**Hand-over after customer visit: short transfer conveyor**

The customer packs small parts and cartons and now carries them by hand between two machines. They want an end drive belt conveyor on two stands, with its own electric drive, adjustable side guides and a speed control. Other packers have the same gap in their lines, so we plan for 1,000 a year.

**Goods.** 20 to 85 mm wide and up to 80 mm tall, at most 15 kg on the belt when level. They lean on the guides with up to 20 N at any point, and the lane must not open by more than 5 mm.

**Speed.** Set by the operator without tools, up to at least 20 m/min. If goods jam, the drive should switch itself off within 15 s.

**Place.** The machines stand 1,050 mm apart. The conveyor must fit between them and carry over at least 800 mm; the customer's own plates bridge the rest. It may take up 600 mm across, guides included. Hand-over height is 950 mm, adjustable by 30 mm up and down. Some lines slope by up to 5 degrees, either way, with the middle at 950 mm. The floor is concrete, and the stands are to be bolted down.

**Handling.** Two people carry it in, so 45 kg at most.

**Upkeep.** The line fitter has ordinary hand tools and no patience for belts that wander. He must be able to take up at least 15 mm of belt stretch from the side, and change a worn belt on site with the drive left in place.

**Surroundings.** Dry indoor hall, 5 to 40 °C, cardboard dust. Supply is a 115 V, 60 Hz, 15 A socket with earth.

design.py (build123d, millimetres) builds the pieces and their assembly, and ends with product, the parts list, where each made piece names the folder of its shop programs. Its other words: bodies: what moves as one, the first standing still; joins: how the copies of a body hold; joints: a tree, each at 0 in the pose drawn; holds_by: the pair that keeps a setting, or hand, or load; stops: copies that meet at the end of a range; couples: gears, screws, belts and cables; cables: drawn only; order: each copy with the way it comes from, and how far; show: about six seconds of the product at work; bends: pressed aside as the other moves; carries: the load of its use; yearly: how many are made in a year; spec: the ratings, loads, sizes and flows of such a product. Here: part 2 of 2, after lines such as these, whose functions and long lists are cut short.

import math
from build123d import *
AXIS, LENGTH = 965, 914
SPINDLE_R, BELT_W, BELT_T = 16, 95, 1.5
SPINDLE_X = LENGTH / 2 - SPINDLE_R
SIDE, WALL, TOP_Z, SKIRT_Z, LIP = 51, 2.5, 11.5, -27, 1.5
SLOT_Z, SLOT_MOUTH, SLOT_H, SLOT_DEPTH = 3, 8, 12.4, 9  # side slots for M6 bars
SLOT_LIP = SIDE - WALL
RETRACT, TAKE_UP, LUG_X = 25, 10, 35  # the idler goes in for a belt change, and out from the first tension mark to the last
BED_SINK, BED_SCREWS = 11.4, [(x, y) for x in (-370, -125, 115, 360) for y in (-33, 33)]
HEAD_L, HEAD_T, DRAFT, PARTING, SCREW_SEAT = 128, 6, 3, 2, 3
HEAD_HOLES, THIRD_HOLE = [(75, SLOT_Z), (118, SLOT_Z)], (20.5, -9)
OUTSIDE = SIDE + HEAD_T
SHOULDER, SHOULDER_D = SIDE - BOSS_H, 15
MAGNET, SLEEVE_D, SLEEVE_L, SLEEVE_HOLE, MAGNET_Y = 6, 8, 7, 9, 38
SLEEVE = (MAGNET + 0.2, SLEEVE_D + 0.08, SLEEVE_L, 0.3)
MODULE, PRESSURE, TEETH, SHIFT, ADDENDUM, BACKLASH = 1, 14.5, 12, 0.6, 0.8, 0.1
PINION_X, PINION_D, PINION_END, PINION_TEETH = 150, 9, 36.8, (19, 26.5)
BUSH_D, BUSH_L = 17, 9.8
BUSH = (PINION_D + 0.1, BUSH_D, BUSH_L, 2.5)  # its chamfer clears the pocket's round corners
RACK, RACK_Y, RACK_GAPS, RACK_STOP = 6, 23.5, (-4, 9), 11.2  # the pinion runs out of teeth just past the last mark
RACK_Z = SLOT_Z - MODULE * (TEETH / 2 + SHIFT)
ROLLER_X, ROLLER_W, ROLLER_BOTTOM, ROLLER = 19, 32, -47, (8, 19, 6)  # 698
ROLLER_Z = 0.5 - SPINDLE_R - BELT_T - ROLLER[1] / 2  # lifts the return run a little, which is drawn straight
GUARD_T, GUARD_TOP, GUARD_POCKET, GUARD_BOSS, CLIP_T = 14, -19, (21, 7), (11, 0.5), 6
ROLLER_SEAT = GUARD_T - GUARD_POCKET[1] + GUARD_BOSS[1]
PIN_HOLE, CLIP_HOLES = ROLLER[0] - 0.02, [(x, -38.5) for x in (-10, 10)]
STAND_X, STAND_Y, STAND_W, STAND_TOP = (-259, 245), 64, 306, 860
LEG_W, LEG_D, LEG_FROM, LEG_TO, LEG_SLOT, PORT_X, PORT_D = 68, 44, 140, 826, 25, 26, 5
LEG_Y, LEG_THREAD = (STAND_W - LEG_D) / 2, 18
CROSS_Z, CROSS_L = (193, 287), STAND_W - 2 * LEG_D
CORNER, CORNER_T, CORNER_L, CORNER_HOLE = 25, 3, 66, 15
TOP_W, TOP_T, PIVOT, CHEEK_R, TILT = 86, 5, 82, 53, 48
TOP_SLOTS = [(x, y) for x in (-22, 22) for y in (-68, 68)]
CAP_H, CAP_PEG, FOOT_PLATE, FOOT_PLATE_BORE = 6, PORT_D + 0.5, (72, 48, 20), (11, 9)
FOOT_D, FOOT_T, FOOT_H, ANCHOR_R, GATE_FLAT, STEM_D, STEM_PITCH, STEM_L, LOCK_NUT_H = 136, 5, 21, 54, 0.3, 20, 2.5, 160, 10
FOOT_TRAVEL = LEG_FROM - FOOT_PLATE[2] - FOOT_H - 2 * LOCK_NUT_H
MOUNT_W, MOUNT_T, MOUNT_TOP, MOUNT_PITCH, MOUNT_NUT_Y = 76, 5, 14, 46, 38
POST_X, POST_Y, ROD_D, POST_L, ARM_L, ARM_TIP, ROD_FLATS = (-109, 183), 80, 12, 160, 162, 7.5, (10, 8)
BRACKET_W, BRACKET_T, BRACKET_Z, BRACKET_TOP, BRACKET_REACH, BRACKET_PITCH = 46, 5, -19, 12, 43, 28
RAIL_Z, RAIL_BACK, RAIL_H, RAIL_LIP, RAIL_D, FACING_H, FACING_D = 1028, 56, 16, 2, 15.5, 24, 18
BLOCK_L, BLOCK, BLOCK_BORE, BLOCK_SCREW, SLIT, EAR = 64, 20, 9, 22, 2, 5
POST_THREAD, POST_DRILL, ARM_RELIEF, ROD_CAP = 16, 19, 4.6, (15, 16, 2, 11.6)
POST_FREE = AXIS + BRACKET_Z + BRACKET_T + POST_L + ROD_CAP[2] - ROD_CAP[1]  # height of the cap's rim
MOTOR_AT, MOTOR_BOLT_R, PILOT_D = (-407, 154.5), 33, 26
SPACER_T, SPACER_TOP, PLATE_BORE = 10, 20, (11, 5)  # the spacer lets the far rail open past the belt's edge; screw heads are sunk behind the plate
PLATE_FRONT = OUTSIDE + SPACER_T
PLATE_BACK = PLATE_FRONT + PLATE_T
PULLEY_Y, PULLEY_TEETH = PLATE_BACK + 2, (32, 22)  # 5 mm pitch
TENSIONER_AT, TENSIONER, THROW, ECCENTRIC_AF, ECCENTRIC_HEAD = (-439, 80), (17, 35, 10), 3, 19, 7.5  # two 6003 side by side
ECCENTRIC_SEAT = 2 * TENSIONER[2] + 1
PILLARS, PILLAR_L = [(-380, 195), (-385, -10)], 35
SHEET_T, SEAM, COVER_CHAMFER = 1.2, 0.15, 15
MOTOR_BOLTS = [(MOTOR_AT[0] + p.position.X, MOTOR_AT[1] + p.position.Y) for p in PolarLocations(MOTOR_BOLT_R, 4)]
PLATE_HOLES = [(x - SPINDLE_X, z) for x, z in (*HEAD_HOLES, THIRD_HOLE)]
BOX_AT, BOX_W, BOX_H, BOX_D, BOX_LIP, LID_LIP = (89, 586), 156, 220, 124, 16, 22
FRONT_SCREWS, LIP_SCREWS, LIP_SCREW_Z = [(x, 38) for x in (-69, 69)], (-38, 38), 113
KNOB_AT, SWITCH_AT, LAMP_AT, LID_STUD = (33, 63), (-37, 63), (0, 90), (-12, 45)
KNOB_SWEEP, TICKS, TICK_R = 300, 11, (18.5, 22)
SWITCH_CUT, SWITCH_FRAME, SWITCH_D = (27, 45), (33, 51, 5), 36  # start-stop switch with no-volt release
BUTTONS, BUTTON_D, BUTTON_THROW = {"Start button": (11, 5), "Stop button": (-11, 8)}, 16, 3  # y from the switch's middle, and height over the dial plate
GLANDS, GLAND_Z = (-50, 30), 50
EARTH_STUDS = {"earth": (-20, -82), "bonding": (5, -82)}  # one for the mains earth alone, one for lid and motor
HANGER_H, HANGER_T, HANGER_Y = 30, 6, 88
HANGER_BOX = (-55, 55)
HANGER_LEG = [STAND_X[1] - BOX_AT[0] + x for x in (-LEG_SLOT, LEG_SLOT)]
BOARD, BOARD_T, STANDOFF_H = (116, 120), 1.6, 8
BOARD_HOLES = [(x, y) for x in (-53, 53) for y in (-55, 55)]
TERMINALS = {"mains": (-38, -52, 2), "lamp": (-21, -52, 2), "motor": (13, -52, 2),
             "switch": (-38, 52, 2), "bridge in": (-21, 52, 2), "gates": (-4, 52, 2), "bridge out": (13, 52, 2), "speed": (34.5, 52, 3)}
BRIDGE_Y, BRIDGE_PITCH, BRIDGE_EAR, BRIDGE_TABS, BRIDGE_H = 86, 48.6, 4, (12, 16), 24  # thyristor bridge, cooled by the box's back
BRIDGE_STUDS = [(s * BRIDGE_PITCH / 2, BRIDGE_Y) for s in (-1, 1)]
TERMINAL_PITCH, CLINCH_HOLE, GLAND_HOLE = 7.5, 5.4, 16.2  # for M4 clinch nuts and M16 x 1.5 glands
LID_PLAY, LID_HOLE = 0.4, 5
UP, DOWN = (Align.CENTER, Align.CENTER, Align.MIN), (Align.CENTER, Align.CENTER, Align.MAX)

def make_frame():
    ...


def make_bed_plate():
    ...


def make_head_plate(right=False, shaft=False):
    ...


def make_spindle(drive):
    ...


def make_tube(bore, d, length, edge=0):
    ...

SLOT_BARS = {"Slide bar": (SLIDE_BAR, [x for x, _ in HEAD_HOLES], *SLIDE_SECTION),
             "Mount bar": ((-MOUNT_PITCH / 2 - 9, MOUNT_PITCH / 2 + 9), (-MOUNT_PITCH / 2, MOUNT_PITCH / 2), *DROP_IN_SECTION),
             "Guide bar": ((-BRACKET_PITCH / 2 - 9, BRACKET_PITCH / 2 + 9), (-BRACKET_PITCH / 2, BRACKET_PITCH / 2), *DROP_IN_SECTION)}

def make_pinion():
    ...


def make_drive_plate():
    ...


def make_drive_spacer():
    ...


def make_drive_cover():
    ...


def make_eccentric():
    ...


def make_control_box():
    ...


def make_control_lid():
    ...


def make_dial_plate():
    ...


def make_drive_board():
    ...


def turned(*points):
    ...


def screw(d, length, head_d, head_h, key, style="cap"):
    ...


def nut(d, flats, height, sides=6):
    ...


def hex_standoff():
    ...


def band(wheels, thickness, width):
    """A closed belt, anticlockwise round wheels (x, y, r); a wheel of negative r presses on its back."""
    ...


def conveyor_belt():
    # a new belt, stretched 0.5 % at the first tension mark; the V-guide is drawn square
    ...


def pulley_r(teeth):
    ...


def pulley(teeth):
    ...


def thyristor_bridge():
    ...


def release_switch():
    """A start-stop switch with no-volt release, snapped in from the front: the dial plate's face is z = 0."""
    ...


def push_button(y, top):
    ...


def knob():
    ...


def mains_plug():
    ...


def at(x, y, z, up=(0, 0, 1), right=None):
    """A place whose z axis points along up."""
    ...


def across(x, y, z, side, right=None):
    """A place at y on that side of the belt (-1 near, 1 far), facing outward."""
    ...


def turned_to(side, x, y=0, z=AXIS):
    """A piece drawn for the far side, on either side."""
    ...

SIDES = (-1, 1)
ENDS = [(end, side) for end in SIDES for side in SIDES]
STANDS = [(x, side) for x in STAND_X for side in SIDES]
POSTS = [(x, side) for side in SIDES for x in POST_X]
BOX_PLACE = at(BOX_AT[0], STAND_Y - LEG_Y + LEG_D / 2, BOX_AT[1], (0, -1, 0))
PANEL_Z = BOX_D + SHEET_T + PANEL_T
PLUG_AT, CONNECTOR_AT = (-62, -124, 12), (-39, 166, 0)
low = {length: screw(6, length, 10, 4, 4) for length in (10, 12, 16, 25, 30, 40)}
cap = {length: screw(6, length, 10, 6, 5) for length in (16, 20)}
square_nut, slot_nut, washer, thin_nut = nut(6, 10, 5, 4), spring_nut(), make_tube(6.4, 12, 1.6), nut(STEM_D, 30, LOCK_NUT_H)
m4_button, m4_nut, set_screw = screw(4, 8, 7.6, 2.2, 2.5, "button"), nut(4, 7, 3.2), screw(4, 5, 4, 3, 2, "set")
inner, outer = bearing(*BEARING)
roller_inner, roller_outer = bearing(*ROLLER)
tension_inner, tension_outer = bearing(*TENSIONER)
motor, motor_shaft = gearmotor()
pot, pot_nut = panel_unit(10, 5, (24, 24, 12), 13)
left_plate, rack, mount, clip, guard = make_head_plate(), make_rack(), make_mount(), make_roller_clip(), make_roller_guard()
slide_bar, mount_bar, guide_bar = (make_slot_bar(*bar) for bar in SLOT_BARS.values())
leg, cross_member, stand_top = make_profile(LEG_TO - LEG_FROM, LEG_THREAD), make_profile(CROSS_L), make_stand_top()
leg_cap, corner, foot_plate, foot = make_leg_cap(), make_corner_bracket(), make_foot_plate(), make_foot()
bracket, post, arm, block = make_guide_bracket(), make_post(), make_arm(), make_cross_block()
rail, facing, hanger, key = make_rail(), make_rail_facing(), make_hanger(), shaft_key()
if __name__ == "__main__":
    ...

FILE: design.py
    bush, pillar = make_tube(*BUSH), hex_standoff()

    rod_cap = turned((ROD_CAP[3] / 2, ROD_CAP[2] - ROD_CAP[1]), (ROD_CAP[0] / 2, ROD_CAP[2] - ROD_CAP[1]), (ROD_CAP[0] / 2, 0), (5.5, ROD_CAP[2]), (0, ROD_CAP[2]), (0, 0), (ROD_CAP[3] / 2, 0))
    clinch4, clinch6 = (turned((d / 2, -0.9), (shank / 2, -0.9), (shank / 2, 0), (body / 2, 0), (body / 2, h), (d / 2, h)) for d, shank, body, h in ((4, 5.4, 7.9, 2), (6, 8.7, 11, 4)))
    gland = turned((4.5, -8), (8, -8), (8, 0), (10.5, 0), (10.5, 3.5), (7.6, 3.5), (7.6, 5.5), (10.6, 5.5), (10.6, 19), (7.6, 25), (4.5, 25))
    bed_screw, cover_screw, board_screw = screw(5, 10, 11.2, 3.1, 3, "countersunk"), screw(5, 10, 8.5, 5, 4), screw(3, 6, 5.7, 1.65, 2, "button")
    pin, stem, stud, standoff, lug, gland_nut = Cylinder(4, GUARD_T, align=UP), Cylinder(STEM_D / 2, STEM_L, align=DOWN), Cylinder(2, 12, align=UP), make_tube(3, 4.2, STANDOFF_H), make_tube(4.3, 8, 0.8), nut(16, 20, 5)

    shafts = [across(x, 0, z, 1, (0, 0, 1)) for x, z in (MOTOR_AT, (-SPINDLE_X, 0))]
    idler = across(SPINDLE_X, 0, 0, 1, (0, 0, 1))
    legs = [turned_to(side, x, STAND_Y + side * LEG_Y, 0) for x, side in STANDS]
    corners = [turned_to(-side, x, STAND_Y + side * CROSS_L / 2, z + LEG_D / 2) for x, z in zip(STAND_X, CROSS_Z) for side in SIDES]
    corner_holes = [place * hole for place in corners for x in (-LEG_SLOT, LEG_SLOT) for hole in (at(x, CORNER_HOLE, 0), at(x, 0, CORNER_HOLE, (0, 1, 0)))]
    cheek_holes = [across(x - s * LEG_SLOT, side * STAND_Y + STAND_W / 2, STAND_TOP - PIVOT + s * LEG_SLOT - AXIS, side) for x, side in STANDS for s in SIDES]  # one diagonal for both cheeks
    mount_holes = [at(x + dx, side * MOUNT_NUT_Y, STAND_TOP, (0, 0, -1)) for x, side in STANDS for dx, _ in TOP_SLOTS[::2]]
    hanger_holes = [BOX_PLACE * at(x, y, 0, (0, 0, -1)) for y in (-HANGER_Y, HANGER_Y) for x in HANGER_LEG]
    back_holes = [BOX_PLACE * Pos(x, y) for y in (-HANGER_Y, HANGER_Y) for x in HANGER_BOX]
    lid_holes = [BOX_PLACE * hole for hole in (*(at(x, y, BOX_D) for x, y in FRONT_SCREWS), *(at(x, s * BOX_H / 2, LIP_SCREW_Z, (0, s, 0)) for s in SIDES for x in LIP_SCREWS))]
    glands = [BOX_PLACE * at(x, -BOX_H / 2, GLAND_Z, (0, -1, 0)) for x in GLANDS]
    studs = [*(BOX_PLACE * Pos(*place) for place in EARTH_STUDS.values()), BOX_PLACE * at(*LID_STUD, BOX_D + SHEET_T, (0, 0, -1))]
    blocks = [Location((x + BLOCK_BORE, side * POST_Y, RAIL_Z), (90 + 90 * side, 0, 0)) for x, side in POSTS]
    jaws = [hole for place, (_, side) in zip(blocks, POSTS) for hole in (place * at(-BLOCK_SCREW, 0, 0, (0, -1, 0)), place * at(BLOCK_SCREW, 0, 0, (0, 0, -side)))]
    arms = [at(x + 2 * BLOCK_BORE, side * RAIL_BACK, RAIL_Z, (0, side, 0)) for x, side in POSTS]
    posts = [at(x, side * POST_Y, AXIS + BRACKET_Z + BRACKET_T) for x, side in POSTS]
    rails = [at(0, side * RAIL_BACK, RAIL_Z, (1, 0, 0), (0, -side, 0)) for side in SIDES]
    rollers = [turned_to(side, ROLLER_X) * at(0, SLOT_LIP, 0, (0, -1, 0)) for side in SIDES]
    tensioner = across(TENSIONER_AT[0], PLATE_BACK, TENSIONER_AT[1], 1, (0, 0, 1))
    dial, release = (BOX_PLACE * Pos(*place, PANEL_Z) for place in (KNOB_AT, SWITCH_AT))
    timing = [(-SPINDLE_X, 0, pulley_r(PULLEY_TEETH[1])), (*MOTOR_AT, pulley_r(PULLEY_TEETH[0])), (*TENSIONER_AT, -TENSIONER[1] / 2 - 1.8)]
    timing_belt = band(timing, 1.8, 15)  # drawn without its teeth

    assembly = Compound(children=[
        Location((0, 0, AXIS)) * make_frame(),  # Frame-1
        Location((0, 0, AXIS)) * make_bed_plate(),  # Bed plate-1
        *[at(x, y, AXIS + SPINDLE_R - 0.1) * bed_screw for x, y in BED_SCREWS],  # Bed screw
        *[across(s * SPINDLE_X, SIDE, 0, s, (-s, 0, 0)) * left_plate for s in SIDES],  # Left head plate
        across(SPINDLE_X, SIDE, 0, -1) * make_head_plate(right=True),  # Right head plate-1
        across(-SPINDLE_X, SIDE, 0, 1, (-1, 0, 0)) * make_head_plate(right=True, shaft=True),  # Drive head plate-1
        *[across(end * SPINDLE_X, SLOT_LIP, SLOT_Z, side, (-end, 0, 0)) * slide_bar for end, side in ENDS],  # Slide bar
        *[across(end * (SPINDLE_X - x), SIDE + SCREW_SEAT, z, side) * low[12] for end, side in ENDS if (end, side) != (-1, 1) for x, z in HEAD_HOLES],  # Head plate screw
        *[across(end * (SPINDLE_X - THIRD_HOLE[0]), SIDE + SCREW_SEAT, THIRD_HOLE[1], side) * low[10] for end, side in ENDS if (end, side) != (-1, 1)],  # Blanking screw
        shafts[1] * make_spindle(drive=True),  # Drive spindle-1
        idler * make_spindle(drive=False),  # Idler spindle-1
        *[across(end * SPINDLE_X, SHOULDER, 0, side) * inner for end, side in ENDS],  # Spindle bearing inner
        *[across(end * SPINDLE_X, SHOULDER, 0, side) * outer for end, side in ENDS],  # Spindle bearing outer
        idler * at(SPINDLE_R - SLEEVE_L - 1, 0, MAGNET_Y, (1, 0, 0)) * make_tube(*SLEEVE),  # Magnet sleeve-1
        idler * at(SPINDLE_R - SLEEVE_L - 1, 0, MAGNET_Y, (1, 0, 0)) * Cylinder(MAGNET / 2, MAGNET, align=UP),  # Magnet-1
        across(0, 0, 0, -1) * conveyor_belt(),  # Belt-1
        across(PINION_X, 0, SLOT_Z, 1) * make_pinion(),  # Pinion-1
        *[across(PINION_X, PINION_END - BUSH_L, SLOT_Z, side) * bush for side in SIDES],  # Pinion bush
        *[at(PINION_X, side * RACK_Y, AXIS + RACK_Z) * rack for side in SIDES],  # Rack
        *[turned_to(side, ROLLER_X) * clip for side in SIDES],  # Roller clip
        *[place * guard for place in rollers],  # Roller guard
        *[place * Pos(0, ROLLER_Z) * pin for place in rollers],  # Roller pin
        *[place * Pos(0, ROLLER_Z, ROLLER_SEAT) * roller_inner for place in rollers],  # Return roller inner
        *[place * Pos(0, ROLLER_Z, ROLLER_SEAT) * roller_outer for place in rollers],  # Return roller outer
        *[across(ROLLER_X + x, SIDE + CLIP_T, z, side) * low[16] for side in SIDES for x, z in CLIP_HOLES],  # Clip screw

        *[turned_to(side, x) * mount for x, side in STANDS],  # Mount
        *[across(x, SLOT_LIP, SLOT_Z, side) * mount_bar for x, side in STANDS],  # Mount bar
        *[across(x + s * MOUNT_PITCH / 2, SIDE + MOUNT_T, SLOT_Z, side) * low[16] for x, side in STANDS for s in SIDES],  # Mount screw
        *[place * Pos(Z=-MOUNT_T - 5) * square_nut for place in mount_holes],  # Mount nut
        *[place * Pos(Z=TOP_T) * washer for place in mount_holes],  # Stand washer
        *[place * Pos(Z=TOP_T + 1.6) * cap[20] for place in mount_holes],  # Stand screw
        *[at(x, STAND_Y, STAND_TOP) * stand_top for x in STAND_X],  # Stand top
        *[place * Pos(Z=TOP_T) * washer for place in cheek_holes],  # Tilt washer
        *[place * Pos(Z=TOP_T + 1.6) * cap[16] for place in cheek_holes],  # Tilt screw
        *[place * Pos(Z=-WALL - 5) * slot_nut for place in cheek_holes],  # Tilt nut
        *[place * Pos(Z=LEG_FROM) * leg for place in legs],  # Leg
        *[place * Pos(Z=LEG_TO) * leg_cap for place in legs],  # Leg cap
        *[at(x, STAND_Y - CROSS_L / 2, z, (0, 1, 0)) * cross_member for x, z in zip(STAND_X, CROSS_Z)],  # Cross member
        *[place * corner for place in corners],  # Corner bracket
        *[place * Pos(Z=CORNER_T) * low[12] for place in corner_holes],  # Corner screw
        *[place * Pos(Z=-WALL - 5) * slot_nut for place in corner_holes],  # Corner nut
        *[place * at(0, 0, LEG_FROM - FOOT_PLATE[2], (0, 0, -1)) * foot_plate for place in legs],  # Foot plate
        *[place * at(s * PORT_X, 0, LEG_FROM - FOOT_PLATE[2] + FOOT_PLATE_BORE[1], (0, 0, -1)) * low[25] for place in legs for s in SIDES],  # Foot plate screw
        *[place * Pos(Z=STEM_L + 1) * stem for place in legs],  # Stem

        *[place * Pos(Z=z) * thin_nut for place in legs for z in (LEG_FROM - FOOT_PLATE[2] - LOCK_NUT_H, FOOT_H)],  # Lock nut
        *[place * foot for place in legs],  # Foot

        *[turned_to(side, x) * bracket for x, side in POSTS],  # Guide bracket
        *[across(x, SLOT_LIP, SLOT_Z, side) * guide_bar for x, side in POSTS],  # Guide bar
        *[across(x + s * BRACKET_PITCH / 2, SIDE + BRACKET_T, SLOT_Z, side) * cap[16] for x, side in POSTS for s in SIDES],  # Bracket screw
        *[place * post for place in posts],  # Post
        *[place * at(0, 0, -BRACKET_T, (0, 0, -1)) * cap[16] for place in posts],  # Post screw
        *[place * block for place in blocks],  # Cross block
        *[place * Pos(Z=EAR) * low[16] for place in jaws],  # Clamp screw
        *[place * Pos(Z=-EAR - 5) * square_nut for place in jaws],  # Clamp nut
        *[place * arm for place in arms],  # Arm
        *[place * Pos(Z=-RAIL_LIP - 5) * square_nut for place in arms],  # Rail nut
        *[place * Pos(Z=POST_L) * rod_cap for place in posts],  # Post cap
        *[place * Pos(Z=ARM_L) * rod_cap for place in arms],  # Arm cap
        *[place * rail for place in rails],  # Rail
        *[place * facing for place in rails],  # Rail facing
        *[place * at(FACING_D - 0.1, 0, 0, (1, 0, 0)) * screw(3, 8, 6.7, 1.85, 2, "countersunk") for place in rails],  # Facing screw

        across(0, -OUTSIDE, 0, -1) * make_drive_spacer(),  # Drive spacer-1
        across(0, -PLATE_FRONT, 0, -1) * make_drive_plate(),  # Drive plate-1
        *[across(x, PLATE_BACK - PLATE_BORE[1], z, 1) * low[30] for x, z in PLATE_HOLES],  # Drive plate screw
        at(MOTOR_AT[0], PLATE_FRONT, AXIS + MOTOR_AT[1]) * motor,  # Gearmotor-1
        shafts[0] * motor_shaft,  # Gearmotor shaft-1

        *[across(x, PLATE_BACK - PLATE_BORE[1], z, 1) * low[16] for x, z in MOTOR_BOLTS],  # Gearmotor screw
        *[place * key for place in shafts],  # Key
        shafts[0] * Pos(Z=PULLEY_Y) * pulley(PULLEY_TEETH[0]),  # Motor pulley-1
        shafts[1] * Pos(Z=PULLEY_Y) * pulley(PULLEY_TEETH[1]),  # Spindle pulley-1
        *[place * at(12.5, 0, PULLEY_Y + 22, (1, 0, 0)) * set_screw for place in shafts],  # Pulley screw
        across(0, -PULLEY_Y - 9, 0, -1) * timing_belt,  # Timing belt-1
        tensioner * make_eccentric(),  # Eccentric-1
        *[tensioner * Pos(Z=ECCENTRIC_SEAT - n * TENSIONER[2]) * tension_inner for n in (1, 2)],  # Tension roller inner
        *[tensioner * Pos(Z=ECCENTRIC_SEAT - n * TENSIONER[2]) * tension_outer for n in (1, 2)],  # Tension roller outer
        tensioner * Pos(-THROW, 0, ECCENTRIC_SEAT + ECCENTRIC_HEAD) * washer,  # Eccentric washer-1
        tensioner * Pos(-THROW, 0, ECCENTRIC_SEAT + ECCENTRIC_HEAD + 1.6) * low[40],  # Eccentric screw-1
        *[across(x, PLATE_BACK, z, 1) * pillar for x, z in PILLARS],  # Cover pillar
        across(0, -PLATE_BACK - PILLAR_L - SHEET_T, 0, -1) * make_drive_cover(),  # Drive cover-1
        *[across(x, PLATE_BACK + PILLAR_L + SHEET_T, z, 1) * cover_screw for x, z in PILLARS],  # Cover screw

        BOX_PLACE * make_control_box(),  # Control box-1
        BOX_PLACE * Pos(Z=BOX_D) * make_control_lid(),  # Control lid-1
        BOX_PLACE * Pos(Z=BOX_D + SHEET_T) * make_dial_plate(),  # Dial plate-1
        *[place * Pos(Z=SHEET_T + LID_PLAY * (k > 1)) * m4_button for k, place in enumerate(lid_holes)],  # Lid screw
        *[place * at(0, 0, -SHEET_T, (0, 0, -1)) * clinch4 for place in lid_holes],  # Lid clinch nut
        *[BOX_PLACE * Pos(0, y) * hanger for y in (-HANGER_Y, HANGER_Y)],  # Hanger
        *[place * Pos(Z=SHEET_T) * clinch6 for place in back_holes],  # Hanger clinch nut
        *[place * at(0, 0, -HANGER_T, (0, 0, -1)) * low[12] for place in back_holes],  # Box screw
        *[place * Pos(Z=HANGER_T) * washer for place in hanger_holes],  # Hanger washer
        *[place * Pos(Z=HANGER_T + 1.6) * cap[16] for place in hanger_holes],  # Hanger screw
        *[place * Pos(Z=-WALL - 5) * slot_nut for place in hanger_holes],  # Hanger nut
        *[BOX_PLACE * Pos(*place) * standoff for place in BOARD_HOLES],  # Standoff
        BOX_PLACE * Pos(Z=STANDOFF_H) * make_drive_board(),  # Drive board-1
        *[BOX_PLACE * Pos(*place, STANDOFF_H + BOARD_T) * board_screw for place in BOARD_HOLES],  # Board screw
        *[BOX_PLACE * Pos(*place) * Cylinder(2.5, 12, align=UP) for place in BRIDGE_STUDS],  # Bridge stud
        BOX_PLACE * Pos(0, BRIDGE_Y, SHEET_T) * thyristor_bridge(),  # Thyristor bridge-1
        *[BOX_PLACE * Pos(*place, SHEET_T + BRIDGE_EAR) * nut(5, 8, 4.7) for place in BRIDGE_STUDS],  # Bridge nut
        *[place * stud for place in studs],  # Earth stud
        *[place * Pos(Z=SHEET_T) * lug for place in studs],  # Earth washer
        *[place * Pos(Z=SHEET_T + 0.8) * lug for place in studs],  # Earth lug
        *[place * Pos(Z=SHEET_T + 1.6) * m4_nut for place in studs],  # Earth nut
        *[place * gland for place in glands],  # Gland
        *[place * Pos(Z=-SHEET_T - 5) * gland_nut for place in glands],  # Gland nut
        release * release_switch(),  # Switch-1
        release * push_button(*BUTTONS["Start button"]),  # Start button-1
        release * push_button(*BUTTONS["Stop button"]),  # Stop button-1
        dial * pot,  # Potentiometer-1
        dial * pot_nut,  # Potentiometer nut-1
        dial * Pos(Z=-5.5) * Cylinder(2.99, 21, align=UP),  # Potentiometer shaft-1
        dial * Pos(Z=0.5) * knob(),  # Knob-1
        dial * at(0, -7.99, 11.5, (0, -1, 0)) * set_screw,  # Knob screw-1
        BOX_PLACE * Pos(*LAMP_AT, PANEL_Z) * turned((0, -25), (2.9, -25), (2.9, -12), (3.5, -12), (3.5, 0), (4.5, 0), (4.5, 1.5), (2.5, 4), (0, 4.5)),  # Pilot lamp-1
        BOX_PLACE * Pos(*LAMP_AT, BOX_D - 2) * nut(7, 10, 2),  # Lamp nut-1
        at(*PLUG_AT, (1, 0, 0), (0, 1, 0)) * mains_plug(),  # Mains plug-1
        at(*CONNECTOR_AT) * turned((0, 0), (6, 0), (9, 14), (9, 44), (11, 44), (11, 58), (9, 58), (9, 80), (5, 94), (0, 94)),  # Motor connector-1
    ])


def copies(name, *numbers):
    return [f"{name}-{n}" for n in numbers]


def first(name, count):
    return copies(name, *range(1, count + 1))


def made(material, finish, *names):
    return {name: {"folder": name.lower().replace(" ", "_"), "material": material, "finish": finish} for name in names}


def bought(what, *names, finish="zinc steel", **more):
    return {name: {"bought": what, "finish": finish, **more} for name in names}


def thread(d, pitch, z0, z1, male=False, x=0, y=0):
    return {"male": male, "d": d, "pitch": pitch, "from": [x, y, z0], "to": [x, y, z1]}


def low_head(length, *names, more=""):
    return bought(f"DIN 7984 M6x{length} low head cap screw{more}", *names, material="steel", threads=[thread(6, 1, 0, -length, True)])


def put(names, way, travel):
    return {"put": [names] if isinstance(names, str) else names, "from": list(way), "travel": travel}


def group(name, steps, way, travel):
    return [{"group": name, "steps": steps}, put("@" + name, way, travel)]


def hinge(name, x, z, on="frame", **more):
    return {"name": name, "type": "hinge", "on": on, "moves": name, "at": [x, 0, AXIS + z], "axis": [0, -1, 0], **more}


def levelling(n, x, side):
    # a foot also screws 21 mm further out, which lifts the machine; only its way in is listed
    turns = FOOT_TRAVEL * 360 / STEM_PITCH
    stem = {"type": "screw", "at": [x, STAND_Y + side * LEG_Y, LEG_FROM], "axis": ABOVE, "pitch": STEM_PITCH, "holds_by": [f"Lock nut-{2 * n - 1}", f"Foot plate-{n}"]}
    return [{"name": f"foot {n}", "on": "frame", "moves": f"foot {n}", "range": [0, turns], "after": {f"lock nut {n}": -turns}, **stem},
            {"name": f"lock nut {n}", "on": f"foot {n}", "moves": f"lock nut {n}", "range": [-turns, 0], **stem}]


def cable(d, finish, *points):
    ways = [Vector(b) - Vector(a) for a, b in zip([points[0], *points], [*points[1:], points[-1]])]
    return {"d": d, "finish": finish, "through": [["frame", list(p), list(way.normalized())] for p, way in zip(points, ways)]}


def in_box(x, y, z):
    return tuple((BOX_PLACE * Pos(x, y, z)).position)


def wire(colour, terminal, pole, end):
    """A wire inside the controller, from a terminal of the board (or from an earth stud) to a point."""
    x, y, poles = TERMINALS.get(terminal) or (*EARTH_STUDS[terminal], 1)
    x += (pole - (poles - 1) / 2) * TERMINAL_PITCH
    z, out = STANDOFF_H + BOARD_T + 4 if terminal in TERMINALS else SHEET_T + 1.2, math.copysign(1, y)
    return cable(2, colour + " plastic", in_box(x, y + 3 * out, z), in_box(x, y + 18 * out, z + 10), in_box((x + end[0]) / 2, (y + 18 * out + end[1]) / 2, (z + end[2]) / 2 + 5), in_box(*end))


PX, NX, FAR, NEAR, ABOVE, BELOW = (1, 0, 0), (-1, 0, 0), (0, 1, 0), (0, -1, 0), (0, 0, 1), (0, 0, -1)
ALU, STEEL, FREE_CUTTING = "aluminium 6063-T6", "mild steel S235", "free-cutting steel 11SMnPb30"
GREY, CHARCOAL, BLACK = "#5c5e62 paint", "#3c3d40 paint", "#2c2d2f paint"
PATCH = " with locking patch"
GLAND_IN = [(x, 8 - BOX_H / 2, GLAND_Z) for x in GLANDS]
FEED = math.pi * MODULE * TEETH / 360  # of the racks, for each degree of the pinion


def stand_steps(k):
    """Stand 0 or 1, built from its cross member outward."""
    steps = [put(f"Cross member-{k + 1}", ABOVE, 50)]
    for n, out, back in ((2 * k + 1, NEAR, FAR), (2 * k + 2, FAR, NEAR)):
        down, level = (4 * n - 3, 4 * n - 1), (4 * n - 2, 4 * n)
        steps += [put(copies("Corner nut", *down), out, 30), put(f"Leg-{n}", out, 50), put(copies("Corner nut", *level), BELOW, 220),
                  put(f"Corner bracket-{n}", ABOVE, 30), put(copies("Corner screw", *down), ABOVE, 20), put(copies("Corner screw", *level), back, 20),
                  put(f"Foot plate-{n}", BELOW, 30), put(copies("Foot plate screw", 2 * n - 1, 2 * n), BELOW, 30),
                  put(f"Stem-{n}", BELOW, 50), put(f"Lock nut-{2 * n - 1}", BELOW, 130), put(f"Lock nut-{2 * n}", BELOW, 35), put(f"Foot-{n}", BELOW, 25)]
        if n == 3:
            steps += [put(copies("Hanger nut", 1, 2), ABOVE, 350), put(copies("Hanger nut", 3, 4), ABOVE, 170)]
        steps += [put(copies("Tilt nut", 2 * n - 1, 2 * n), ABOVE, 90), put(f"Leg cap-{n}", ABOVE, 15)]
    steps.append(put(f"Stand top-{k + 1}", ABOVE, 120))
    for n, out in ((2 * k + 1, NEAR), (2 * k + 2, FAR)):
        steps += [put(copies(name, 2 * n - 1, 2 * n), out, 20) for name in ("Tilt washer", "Tilt screw")]
    return steps


def spindle_steps(name, n):
    return [put(name, ABOVE, 40), *(put([f"Spindle bearing inner-{k}", f"Spindle bearing outer-{k}"], way, 60) for k, way in ((n, NEAR), (n + 1, FAR)))]


conveyor_steps = [
    put("Frame-1", ABOVE, 50), put(first("Rack", 2), PX, 290),
    *group("pinion", [put("Pinion-1", ABOVE, 20), put("Pinion bush-1", NEAR, 15), put("Pinion bush-2", FAR, 15)], ABOVE, 30),
    put("Bed plate-1", ABOVE, 20), put(first("Bed screw", len(BED_SCREWS)), ABOVE, 15),
    put(copies("Guide bar", 1, 3), NX, 330), put(copies("Guide bar", 2, 4), PX, 240), put(copies("Mount bar", 1, 2), NX, 190), put(copies("Mount bar", 3, 4), PX, 180),
    put(copies("Slide bar", 1, 2), NX, 110), put(copies("Slide bar", 3, 4), PX, 100),
    put(["Drive head plate-1", "Left head plate-2"], FAR, 40), put([*copies("Head plate screw", 5, 6), "Blanking screw-3"], FAR, 20),
    put("Drive spacer-1", FAR, 20), put("Drive plate-1", FAR, 20), put(first("Drive plate screw", 3), FAR, 40),
    *group("drive spindle", spindle_steps("Drive spindle-1", 1), NEAR, 170),
    *group("idler", [*spindle_steps("Idler spindle-1", 3), put("Magnet sleeve-1", ABOVE, 12), put("Magnet-1", ABOVE, 12)], NEAR, 120),
    put(["Left head plate-1", "Right head plate-1"], NEAR, 40), put([*first("Head plate screw", 4), *first("Blanking screw", 2)], NEAR, 20),
    {"put": ["Belt-1"], "in_place": "threaded"}]  # endless: slid on over the near head plates with the idler pushed in, then tensioned
for n, out, back in ((1, NEAR, FAR), (2, FAR, NEAR)):
    conveyor_steps += [
        *group(f"roller {n}", [put(f"Roller guard-{n}", ABOVE, 30), put(f"Roller pin-{n}", back, 20), put([f"Return roller inner-{n}", f"Return roller outer-{n}"], back, 10)], BELOW, 20),
        put(f"Roller clip-{n}", out, 10), put(copies("Clip screw", 2 * n - 1, 2 * n), out, 20),
        put(copies("Mount", n, n + 2), out, 30), put(copies("Mount screw", 2 * n - 1, 2 * n, 2 * n + 3, 2 * n + 4), out, 20)]

guide_steps = []
for n, out, back in ((1, NEAR, FAR), (2, FAR, NEAR)):
    pair = (2 * n - 1, 2 * n)
    guide_steps += [
        put(copies("Guide bracket", *pair), out, 20), put(copies("Bracket screw", *range(4 * n - 3, 4 * n + 1)), out, 20),
        put(copies("Post", *pair), ABOVE, 10), put(copies("Post screw", *pair), BELOW, 20), put(copies("Cross block", *pair), ABOVE, 110),
        put(copies("Clamp nut", 4 * n - 3, 4 * n - 1), back, 8), put(copies("Clamp screw", 4 * n - 3, 4 * n - 1), out, 20),
        put(copies("Clamp nut", 4 * n - 2, 4 * n), BELOW, 8), put(copies("Clamp screw", 4 * n - 2, 4 * n), ABOVE, 20),
        *group(f"rail {n}", [put(f"Rail-{n}", ABOVE, 30), put(f"Rail facing-{n}", PX, 920), put(f"Facing screw-{n}", back, 12),
                             put(f"Rail nut-{pair[0]}", NX, 380), put(f"Rail nut-{pair[1]}", PX, 270)], ABOVE, 250),
        put(copies("Arm", *pair), out, 50), put(copies("Arm cap", *pair), out, 20), put(copies("Post cap", *pair), ABOVE, 20)]

drive_steps = [
    {"put": ["Gearmotor-1", "Gearmotor shaft-1"], "path": [[0, -45, 0], [0, 0, 150]]}, put(first("Gearmotor screw", 4), FAR, 25), put(first("Key", 2), ABOVE, 8),
    # the endless timing belt is laid round both loose pulleys, and the three slide on together
    *group("timing drive", [put(["Motor pulley-1", "Spindle pulley-1"], FAR, 30), {"put": ["Timing belt-1"], "in_place": "threaded"}], FAR, 35), put(first("Pulley screw", 2), ABOVE, 8),
    *group("tensioner", [put("Eccentric-1", ABOVE, 20), *(put([f"Tension roller inner-{n}", f"Tension roller outer-{n}"], NEAR, 25) for n in (1, 2))], FAR, 30),
    put("Eccentric washer-1", FAR, 10), put("Eccentric screw-1", FAR, 45),
    put(first("Cover pillar", 2), FAR, 10), put("Drive cover-1", FAR, 45), put(first("Cover screw", 2), FAR, 15)]

controller_steps = [
    put("Control box-1", ABOVE, 20), put(first("Hanger clinch nut", 4), NEAR, 8), put([*first("Standoff", 4), *first("Earth stud", 2), *first("Bridge stud", 2)], FAR, 15),
    *({"put": [f"Lid clinch nut-{n}"], "path": [[0, 6, 0], [x, 0, 0], [0, -40, 0]]} for n, x in ((1, 30), (2, -30))),
    put(copies("Lid clinch nut", 3, 4), ABOVE, 6), put(copies("Lid clinch nut", 5, 6), BELOW, 6),
    put(first("Hanger", 2), FAR, 10), put(first("Box screw", 4), FAR, 15), put(first("Gland", 2), BELOW, 15), put(first("Gland nut", 2), ABOVE, 12),
    put("Thyristor bridge-1", NEAR, 130), put(first("Bridge nut", 2), NEAR, 15),
    put("Drive board-1", NEAR, 130), put(first("Board screw", 4), NEAR, 10), *(put(first(f"Earth {name}", 2), NEAR, 15) for name in ("washer", "lug", "nut")),
    *group("lid", [put("Control lid-1", ABOVE, 20), put("Earth stud-3", NEAR, 15), *(put(f"Earth {name}-3", FAR, 15) for name in ("washer", "lug", "nut")), put("Dial plate-1", NEAR, 10),
                   put(["Switch-1", "Start button-1", "Stop button-1"], NEAR, 45), put(["Potentiometer-1", "Potentiometer shaft-1"], FAR, 25), put("Potentiometer nut-1", NEAR, 30),
                   put("Pilot lamp-1", NEAR, 30), put("Lamp nut-1", FAR, 30), put("Knob-1", NEAR, 20), put("Knob screw-1", BELOW, 12)], NEAR, 40),
    put(copies("Lid screw", 1, 2), NEAR, 12), put(copies("Lid screw", 3, 4), BELOW, 12), put(copies("Lid screw", 5, 6), ABOVE, 12)]

product = {
    "name": "End drive belt conveyor",
    "yearly": 1000,
    "pieces": {
        **made(ALU, "anodised aluminium", "Frame", "Bed plate", "Roller clip", "Mount", "Leg", "Cross member", "Rail"),
        **made("aluminium 6061-T6", "anodised aluminium", "Roller guard", "Foot plate"),
        **made("aluminium 6061-T6", GREY, "Drive plate", "Drive spacer"), **made("ABS", "#a4a6a9 plastic", "Dial plate"),
        **made("aluminium A380", BLACK, "Left head plate", "Right head plate", "Drive head plate"), **made("aluminium A380", GREY, "Foot"),
        **made(STEEL, "blackened steel", *SLOT_BARS), **made(STEEL, GREY, "Stand top", "Corner bracket", "Hanger"), **made(STEEL, BLACK, "Guide bracket"),
        **made(FREE_CUTTING, "zinc steel", "Drive spindle", "Idler spindle", "Eccentric"), **made("alloy steel 42CrMo4", "blackened steel", "Pinion", "Rack"),
        **made("stainless steel 303", "stainless steel", "Magnet sleeve", "Post", "Arm"),

        **made("steel DC01", CHARCOAL, "Control box", "Control lid"), **made("steel DC01", GREY, "Drive cover"), **made("FR4", "green plastic", "Drive board"),
        **made("acetal (POM)", "white plastic", "Pinion bush"), **made("TPE", "black rubber", "Leg cap"),
        **made("PA6-GF30", "black plastic", "Cross block"), **made("HDPE", "white plastic", "Rail facing"),
        **low_head(10, "Blanking screw"), **low_head(12, "Head plate screw", "Corner screw", "Box screw"),
        **low_head(16, "Clip screw", "Mount screw", "Clamp screw"), **low_head(25, "Foot plate screw"),
        **low_head(16, "Gearmotor screw", more=PATCH), **low_head(30, "Drive plate screw", more=PATCH), **low_head(40, "Eccentric screw"),
        **bought("ISO 4026 M4x5 set screw" + PATCH, "Pulley screw", material="steel", threads=[thread(4, 0.7, 0, -5, True)]),
        **bought("ISO4762 M6x16", "Bracket screw", "Tilt screw", "Post screw", "Hanger screw"), **bought("ISO4762 M6x20", "Stand screw"),
        **bought("ISO4762 M5x10", "Cover screw"), **bought("ISO10642 M5x10", "Bed screw"), **bought("ISO10642 M3x8", "Facing screw"),
        **bought("ISO7380 M4x8", "Lid screw"), **bought("ISO7380 M3x6", "Board screw"), **bought("ISO4026 M4x5", "Knob screw"),
        **bought("ISO7089 M6", "Stand washer", "Tilt washer", "Eccentric washer", "Hanger washer"), **bought("ISO4035 M20", "Lock nut"), **bought(f"ROD M20x{STEM_L}", "Stem"),
        **bought("DIN 557 M6 square nut", "Mount nut", "Clamp nut", "Rail nut", material="steel", threads=[thread(6, 1, 0, 5)]),
        **bought("M6 square slot nut 10 x 10 x 5 with leaf spring", "Tilt nut", "Corner nut", "Hanger nut", material="steel", threads=[thread(6, 1, 0, 5)]),
        **bought(f"male-female hexagon standoff M5 x {PILLAR_L}", "Cover pillar", material="steel", threads=[thread(5, 0.8, 0, -8, True), thread(5, 0.8, PILLAR_L, PILLAR_L - 12)]),
        **bought("BEARING 6901", "Spindle bearing inner", "Spindle bearing outer"), **bought("BEARING 698", "Return roller inner", "Return roller outer"),
        **bought("BEARING 6003", "Tension roller inner", "Tension roller outer"), **bought(f"ISO2338 8x{GUARD_T}", "Roller pin"), **bought("MAGNET 6x6", "Magnet"),
        **bought("CLINCH M4", "Lid clinch nut"), **bought("CLINCH M6", "Hanger clinch nut"), **bought("STANDOFF M3x8", "Standoff"), **bought("STUD M4x12", "Earth stud"),
        **bought("half-controlled thyristor bridge 25 A 600 V with freewheel diode, insulated base", "Thyristor bridge", material="PBT-GF30", finish="black plastic", grams=70),
        **bought("STUD M5x12", "Bridge stud"), **bought("ISO4032 M5", "Bridge nut"),
        **bought("ISO4032 M4", "Earth nut"), **bought("ring terminal M4", "Earth lug", material="copper", finish="tin"), **bought("GLAND M16", "Gland", finish="black plastic"),
        **bought("gland lock nut M16 x 1.5", "Gland nut", material="PA6", finish="black plastic", threads=[thread(16, 1.5, 0, 5)]),
        **bought("DIN 6885 A parallel key 4 x 4 x 22", "Key", material="steel", finish="steel"),
        **bought("endless V-guided conveyor belt 95 x 1855, urethane on fabric", "Belt", material="rubber", finish="#eeeeea rubber"),
        **bought("timing belt 460-5M-15", "Timing belt", material="rubber", finish="black rubber"),
        **{f"{name} pulley": {"bought": f"timing pulley {teeth}-5M-15, bore 12 with keyway", "material": "aluminium", "finish": "aluminium",
                              "threads": [{"male": False, "d": 4, "pitch": 0.7, "from": [12.5, 0, 22], "to": [7.8, 0, 22]}]} for name, teeth in zip(("Motor", "Spindle"), PULLEY_TEETH)},
        "Gearmotor": {"bought": "worm gearmotor 90 V DC 190 W, 175 rpm, 8 Nm, with normally closed thermal switch", "material": "steel", "finish": "#46484c paint", "grams": 9000,
                      "threads": [{"male": False, "d": 6, "pitch": 1, "from": [x - MOTOR_AT[0], 0, z - MOTOR_AT[1]], "to": [x - MOTOR_AT[0], -14, z - MOTOR_AT[1]]} for x, z in MOTOR_BOLTS]},
        **bought("worm gearmotor 90 V DC 190 W, 175 rpm, 8 Nm, with normally closed thermal switch", "Gearmotor shaft", material="steel", finish="steel"),
        **bought("vinyl end cap for 12 mm rod", "Post cap", "Arm cap", material="TPE", finish="black rubber"),
        **bought("snap-in start-stop switch 250 V 10 A with no-volt release, 115 V coil with its own terminal", "Switch", material="PA6", finish="black plastic"),
        **bought("snap-in start-stop switch 250 V 10 A with no-volt release, 115 V coil with its own terminal", "Start button", material="PA6", finish="green plastic"),
        **bought("snap-in start-stop switch 250 V 10 A with no-volt release, 115 V coil with its own terminal", "Stop button", material="PA6", finish="red plastic"),
        **bought("potentiometer 10k linear with locating peg, insulated 6 mm shaft", "Potentiometer", material="PA6", finish="black plastic", threads=[thread(10, 0.75, 0, 5, True)]),
        **bought("potentiometer 10k linear with locating peg, insulated 6 mm shaft", "Potentiometer shaft", material="PA6", finish="black plastic"),
        **bought("panel nut M10 x 0.75", "Potentiometer nut", material="brass", finish="chrome", threads=[thread(10, 0.75, 0, 2)]),

        **bought("fluted pointer knob 34 mm for a 6 mm shaft", "Knob", material="bakelite", finish="black plastic", threads=[{"male": False, "d": 4, "pitch": 0.7, "from": [0, -3, 11], "to": [0, -11, 11]}]),
        **bought("neon pilot lamp 115 V 0.2 W", "Pilot lamp", material="PC", finish="#7a2018 plastic", threads=[thread(7, 0.75, 0, -12, True)]),
        **bought("panel nut M7 x 0.75", "Lamp nut", material="PA6", finish="black plastic", threads=[thread(7, 0.75, 0, 2)]),
        **bought("DIN 6798 A toothed lock washer M4", "Earth washer", material="steel"),
        **bought("mains plug NEMA 5-15P 125 V", "Mains plug", material="PVC", finish="black rubber"),
        **bought("five-pole cable connector pair 250 V 10 A", "Motor connector", material="PA6", finish="black plastic")},
    "bodies": {
        "frame": [],
        "motor": ["Gearmotor shaft-1", "Key-1", "Motor pulley-1", "Pulley screw-1"],
        "drive spindle": ["Drive spindle-1", "Key-2", "Spindle pulley-1", "Pulley screw-2", *copies("Spindle bearing inner", 1, 2)],
        # the racks lie loose in the lugs' notches; the belt's pull keeps them there, and once it is slack the end is pushed in by hand
        "take-up": ["Left head plate-2", "Right head plate-1", *copies("Slide bar", 3, 4), *copies("Head plate screw", 3, 4, 5, 6), *copies("Blanking screw", 2, 3),
                    *copies("Spindle bearing outer", 3, 4), *first("Rack", 2)],
        "idler": ["Idler spindle-1", "Magnet sleeve-1", "Magnet-1", *copies("Spindle bearing inner", 3, 4)],
        "pinion": ["Pinion-1"], "tension roller": first("Tension roller outer", 2), "near roller": ["Return roller outer-1"], "far roller": ["Return roller outer-2"],
        **{f"{side} height": [*copies("Cross block", 2 * n - 1, 2 * n), *(c for name in ("Clamp screw", "Clamp nut") for c in copies(name, *range(4 * n - 3, 4 * n + 1)))] for n, side in ((1, "near"), (2, "far"))},
        **{f"{side} rail": [f"Rail-{n}", f"Rail facing-{n}", f"Facing screw-{n}", *(c for name in ("Arm", "Arm cap", "Rail nut") for c in copies(name, 2 * n - 1, 2 * n))] for n, side in ((1, "near"), (2, "far"))},
        **{f"foot {n}": [f"Stem-{n}", f"Foot-{n}", f"Lock nut-{2 * n}"] for n in range(1, 5)}, **{f"lock nut {n}": [f"Lock nut-{2 * n - 1}"] for n in range(1, 5)},
        "knob": ["Knob-1", "Knob screw-1", "Potentiometer shaft-1"], **{name.lower(): [f"{name}-1"] for name in BUTTONS}},
    "joins": [
        *([f"Spindle bearing inner-{n}", "Drive spindle-1" if n < 3 else "Idler spindle-1", "press"] for n in range(1, 5)),
        ["Magnet sleeve-1", "Idler spindle-1", "press"], ["Magnet-1", "Magnet sleeve-1", "glue"], *([copy, "Eccentric-1", "press"] for copy in first("Tension roller inner", 2)),
        *([f"{a}-{n}", f"{b}-{n}", "press"] for n in (1, 2) for a, b in (("Roller pin", "Roller guard"), ("Return roller inner", "Roller pin"))),
        *([f"{name} cap-{n}", f"{name}-{n}", "press"] for name in ("Leg", "Post", "Arm") for n in range(1, 5)),
        # self-clinching parts: the sheet flows into their undercuts
        *([copy, "Control box-1", "press"] for copy in (*first("Lid clinch nut", 6), *first("Hanger clinch nut", 4), *first("Standoff", 4), *first("Earth stud", 2), *first("Bridge stud", 2))),
        ["Earth stud-3", "Control lid-1", "press"],
        ["Switch-1", "Control lid-1", "press"]],  # snaps into its cut-out
    # the stand tops tilt from level to 90 degrees, idler end up (a stand is turned round for the other way), and the conveyor shifts along and across them;
    # both are clamped by screws and listed as fixed
    # the controller's height and the timing belt's eccentric (4 mm of belt) are set and clamped likewise
    "joints": [
        *(joint for n, stand in enumerate(STANDS, 1) for joint in levelling(n, *stand)),
        hinge("motor", *MOTOR_AT), hinge("drive spindle", -SPINDLE_X, 0), hinge("tension roller", *TENSIONER_AT),
        hinge("near roller", ROLLER_X, ROLLER_Z), hinge("far roller", ROLLER_X, ROLLER_Z),
        hinge("pinion", PINION_X, SLOT_Z, range=[-RETRACT / FEED, RACK_STOP / FEED]),
        # take-up and guides slide once their clamp screws are slackened; those screws have no joints of their own
        {"name": "take-up", "type": "slide", "on": "frame", "moves": "take-up", "at": [SPINDLE_X, 0, AXIS], "axis": PX, "range": [-RETRACT, RACK_STOP], "holds_by": ["Right head plate-1", "Frame-1"]},
        hinge("idler", SPINDLE_X, 0, on="take-up"),
        *({"name": f"{side} height", "type": "slide", "on": "frame", "moves": f"{side} height", "at": [POST_X[0], s * POST_Y, RAIL_Z], "axis": ABOVE,
           "range": [AXIS + SPINDLE_R + BELT_T + FACING_H / 2 - RAIL_Z, top], "holds_by": [f"Cross block-{2 + s}", f"Post-{2 + s}"]} for s, side, top in ((-1, "near", POST_FREE - BLOCK / 2 - RAIL_Z), (1, "far", AXIS + MOTOR_AT[1] - 41 - FACING_H / 2 - RAIL_Z))),
        *({"name": f"{side} rail", "type": "slide", "on": f"{side} height", "moves": f"{side} rail", "at": [POST_X[0] + 2 * BLOCK_BORE, s * POST_Y, RAIL_Z], "axis": [0, -s, 0],
           "range": [RAIL_BACK - back, 2 * (RAIL_BACK - FACING_D)], "holds_by": [f"Cross block-{2 + s}", f"Arm-{2 + s}"]} for s, side, back in ((-1, "near", POST_Y - BLOCK / 2), (1, "far", PLATE_FRONT))),
        {"name": "knob", "type": "hinge", "on": "frame", "moves": "knob", "at": in_box(*KNOB_AT, PANEL_Z), "axis": FAR, "range": [-KNOB_SWEEP / 2, KNOB_SWEEP / 2], "holds_by": ["Potentiometer shaft-1", "Potentiometer-1"]},
        *({"name": name.lower(), "type": "slide", "on": "frame", "moves": name.lower(), "at": in_box(SWITCH_AT[0], SWITCH_AT[1] + y, PANEL_Z), "axis": FAR,
           "range": [0, BUTTON_THROW], "holds_by": [f"{name}-1", "Switch-1"]} for name, (y, _) in BUTTONS.items())],
    "stops": [
        {"joint": "take-up", "at": -RETRACT, "between": ["Right head plate-1", "Frame-1"]},
        {"joint": "take-up", "at": RACK_STOP, "between": ["Rack-1", "Pinion-1"]}],
    "bends": [["Belt-1", "Idler spindle-1"]],  # the belt is drawn at one length; the idler stretches it
    "couples": [
        {"follows": "drive spindle", "drive": "motor", "between": ["Spindle pulley-1", "Motor pulley-1"], "belt": "Timing belt-1"},
        {"follows": "tension roller", "drive": "motor", "between": ["Tension roller outer-1", "Motor pulley-1"], "belt": "Timing belt-1", "crossed": True},
        {"follows": "idler", "drive": "drive spindle", "between": ["Idler spindle-1", "Drive spindle-1"], "belt": "Belt-1"},
        *({"follows": f"{side} roller", "drive": "drive spindle", "between": [f"Return roller outer-{n}", "Drive spindle-1"], "belt": "Belt-1", "crossed": True} for n, side in ((1, "near"), (2, "far"))),
        {"follows": "take-up", "drive": "pinion", "ratio": FEED, "between": ["Rack-1", "Pinion-1"]}],
    "cables": [
        cable(7, "black rubber", in_box(*GLAND_IN[0]), in_box(GLANDS[0], -BOX_H / 2 - 35, GLAND_Z), (43, -90, 365), (69, -70, 227), (99, -50, 83), (77, -42, 15), (46, 0, 70), (12, 40, 85), (-35, 120, 12),
              (-33, 12, 4), (-19, -80, 4), (24, -54, 4), (-60, 49, 13), (-91, 140, 5), (-60, 175, 5), (6, 83, 25), (39, -49, 15), (30, -106, 5), (PLUG_AT[0] + 65, *PLUG_AT[1:]), (PLUG_AT[0] + 48, *PLUG_AT[1:])),
        cable(6, "grey rubber", in_box(*GLAND_IN[1]), in_box(GLANDS[1], -BOX_H / 2 - 35, GLAND_Z), (110, -70, 355), (74, -45, 266), (98, -30, 102), (73, -25, 24), (-2, -48, 20), (-41, 14, 22),
              (6, 95, 14), (79, 66, 22), (86, -10, 10), (20, -20, 4), (-35, 90, 4), (CONNECTOR_AT[0], CONNECTOR_AT[1] - 25, 3), (*CONNECTOR_AT[:2], 4)),
        cable(6, "black rubber", (-171, 98, 1127), (-168, 114, 1118), (-122, 116, 1078), (-114, 116, 1030), (-106, 117, 899), (-100, 120, 639), (-106, 130, 399), (-66, 150, 260), (-41, 162, 157), (*CONNECTOR_AT[:2], 94)),
        # from the release's coil to the motor's thermal switch, which leads back to the neutral terminal
        cable(2, "blue plastic", in_box(SWITCH_AT[0], SWITCH_AT[1] - 10, BOX_D - SWITCH_D), in_box(-30, 35, 70), in_box(0, -40, 60), in_box(*GLAND_IN[1])),
        *(wire(colour, terminal, pole, end) for colour, terminal, pole, end in (
            ("black", "mains", 0, GLAND_IN[0]), ("white", "mains", 1, GLAND_IN[0]), ("white", "mains", 1, GLAND_IN[1]), ("red", "motor", 0, GLAND_IN[1]), ("black", "motor", 1, GLAND_IN[1]),
            ("green", "earth", 0, GLAND_IN[0]), ("green", "bonding", 0, GLAND_IN[1]), ("green", "bonding", 0, (LID_STUD[0] + 3, LID_STUD[1], BOX_D - 1)),
            *((colour, terminal, k, (n * BRIDGE_TABS[0], BRIDGE_Y + (k - 0.5) * BRIDGE_TABS[1], BRIDGE_H))
              for n, terminal, colours in ((-1, "bridge in", ("black", "white")), (0, "gates", ("yellow", "yellow")), (1, "bridge out", ("red", "black"))) for k, colour in enumerate(colours)),
            *(("black", "switch", k, (SWITCH_AT[0] - 4 + 8 * k, SWITCH_AT[1], BOX_D - SWITCH_D)) for k in range(2)),
            *(("white", "lamp", k, (LAMP_AT[0] - 1.5 + 3 * k, LAMP_AT[1], PANEL_Z - 25)) for k in range(2)),
            *(("blue", "speed", k, (KNOB_AT[0] - 7 + 7 * k, KNOB_AT[1], BOX_D - 12)) for k in range(3))))],
    "order": [
        *group("left stand", stand_steps(0), ABOVE, 50), *group("right stand", stand_steps(1), ABOVE, 50), *group("conveyor", conveyor_steps, ABOVE, 50),
        put(copies("Mount nut", 1, 3, 5, 7), NX, 30), put(copies("Mount nut", 2, 4, 6, 8), PX, 30), put(first("Stand washer", 8), BELOW, 10), put(first("Stand screw", 8), BELOW, 25),
        *guide_steps, *drive_steps, *group("controller", controller_steps, NX, 120), put(first("Hanger washer", 4), FAR, 10), put(first("Hanger screw", 4), FAR, 20),
        put(["Mains plug-1", "Motor connector-1"], NEAR, 50)],
    "show": [
        {"move": {"pinion": -43}, "seconds": 0.5}, {"move": {"pinion": 0}, "seconds": 0.5},
        {"move": {"near height": 30, "far height": 30}, "seconds": 0.8}, {"move": {"near rail": 18, "far rail": 18}, "seconds": 0.7},
        {"move": {"start button": BUTTON_THROW}, "light": True, "seconds": 0.3}, {"move": {"start button": 0}, "seconds": 0.2}, {"move": {"knob": 120, "motor": 200}, "seconds": 0.8}, {"move": {"motor": 1800}, "seconds": 2.5, "steady": True}],
    "carries": [{"on": ["Belt-1"], "newtons": 190}],
    "spec": {"size": [LENGTH + 11, None, 1216], "volts": 115, "watts": 250,
             "loads": [{"joint": "pinion", "newton_metres": 2.8}, {"joint": "drive spindle", "newton_metres": 5.5}]},
}
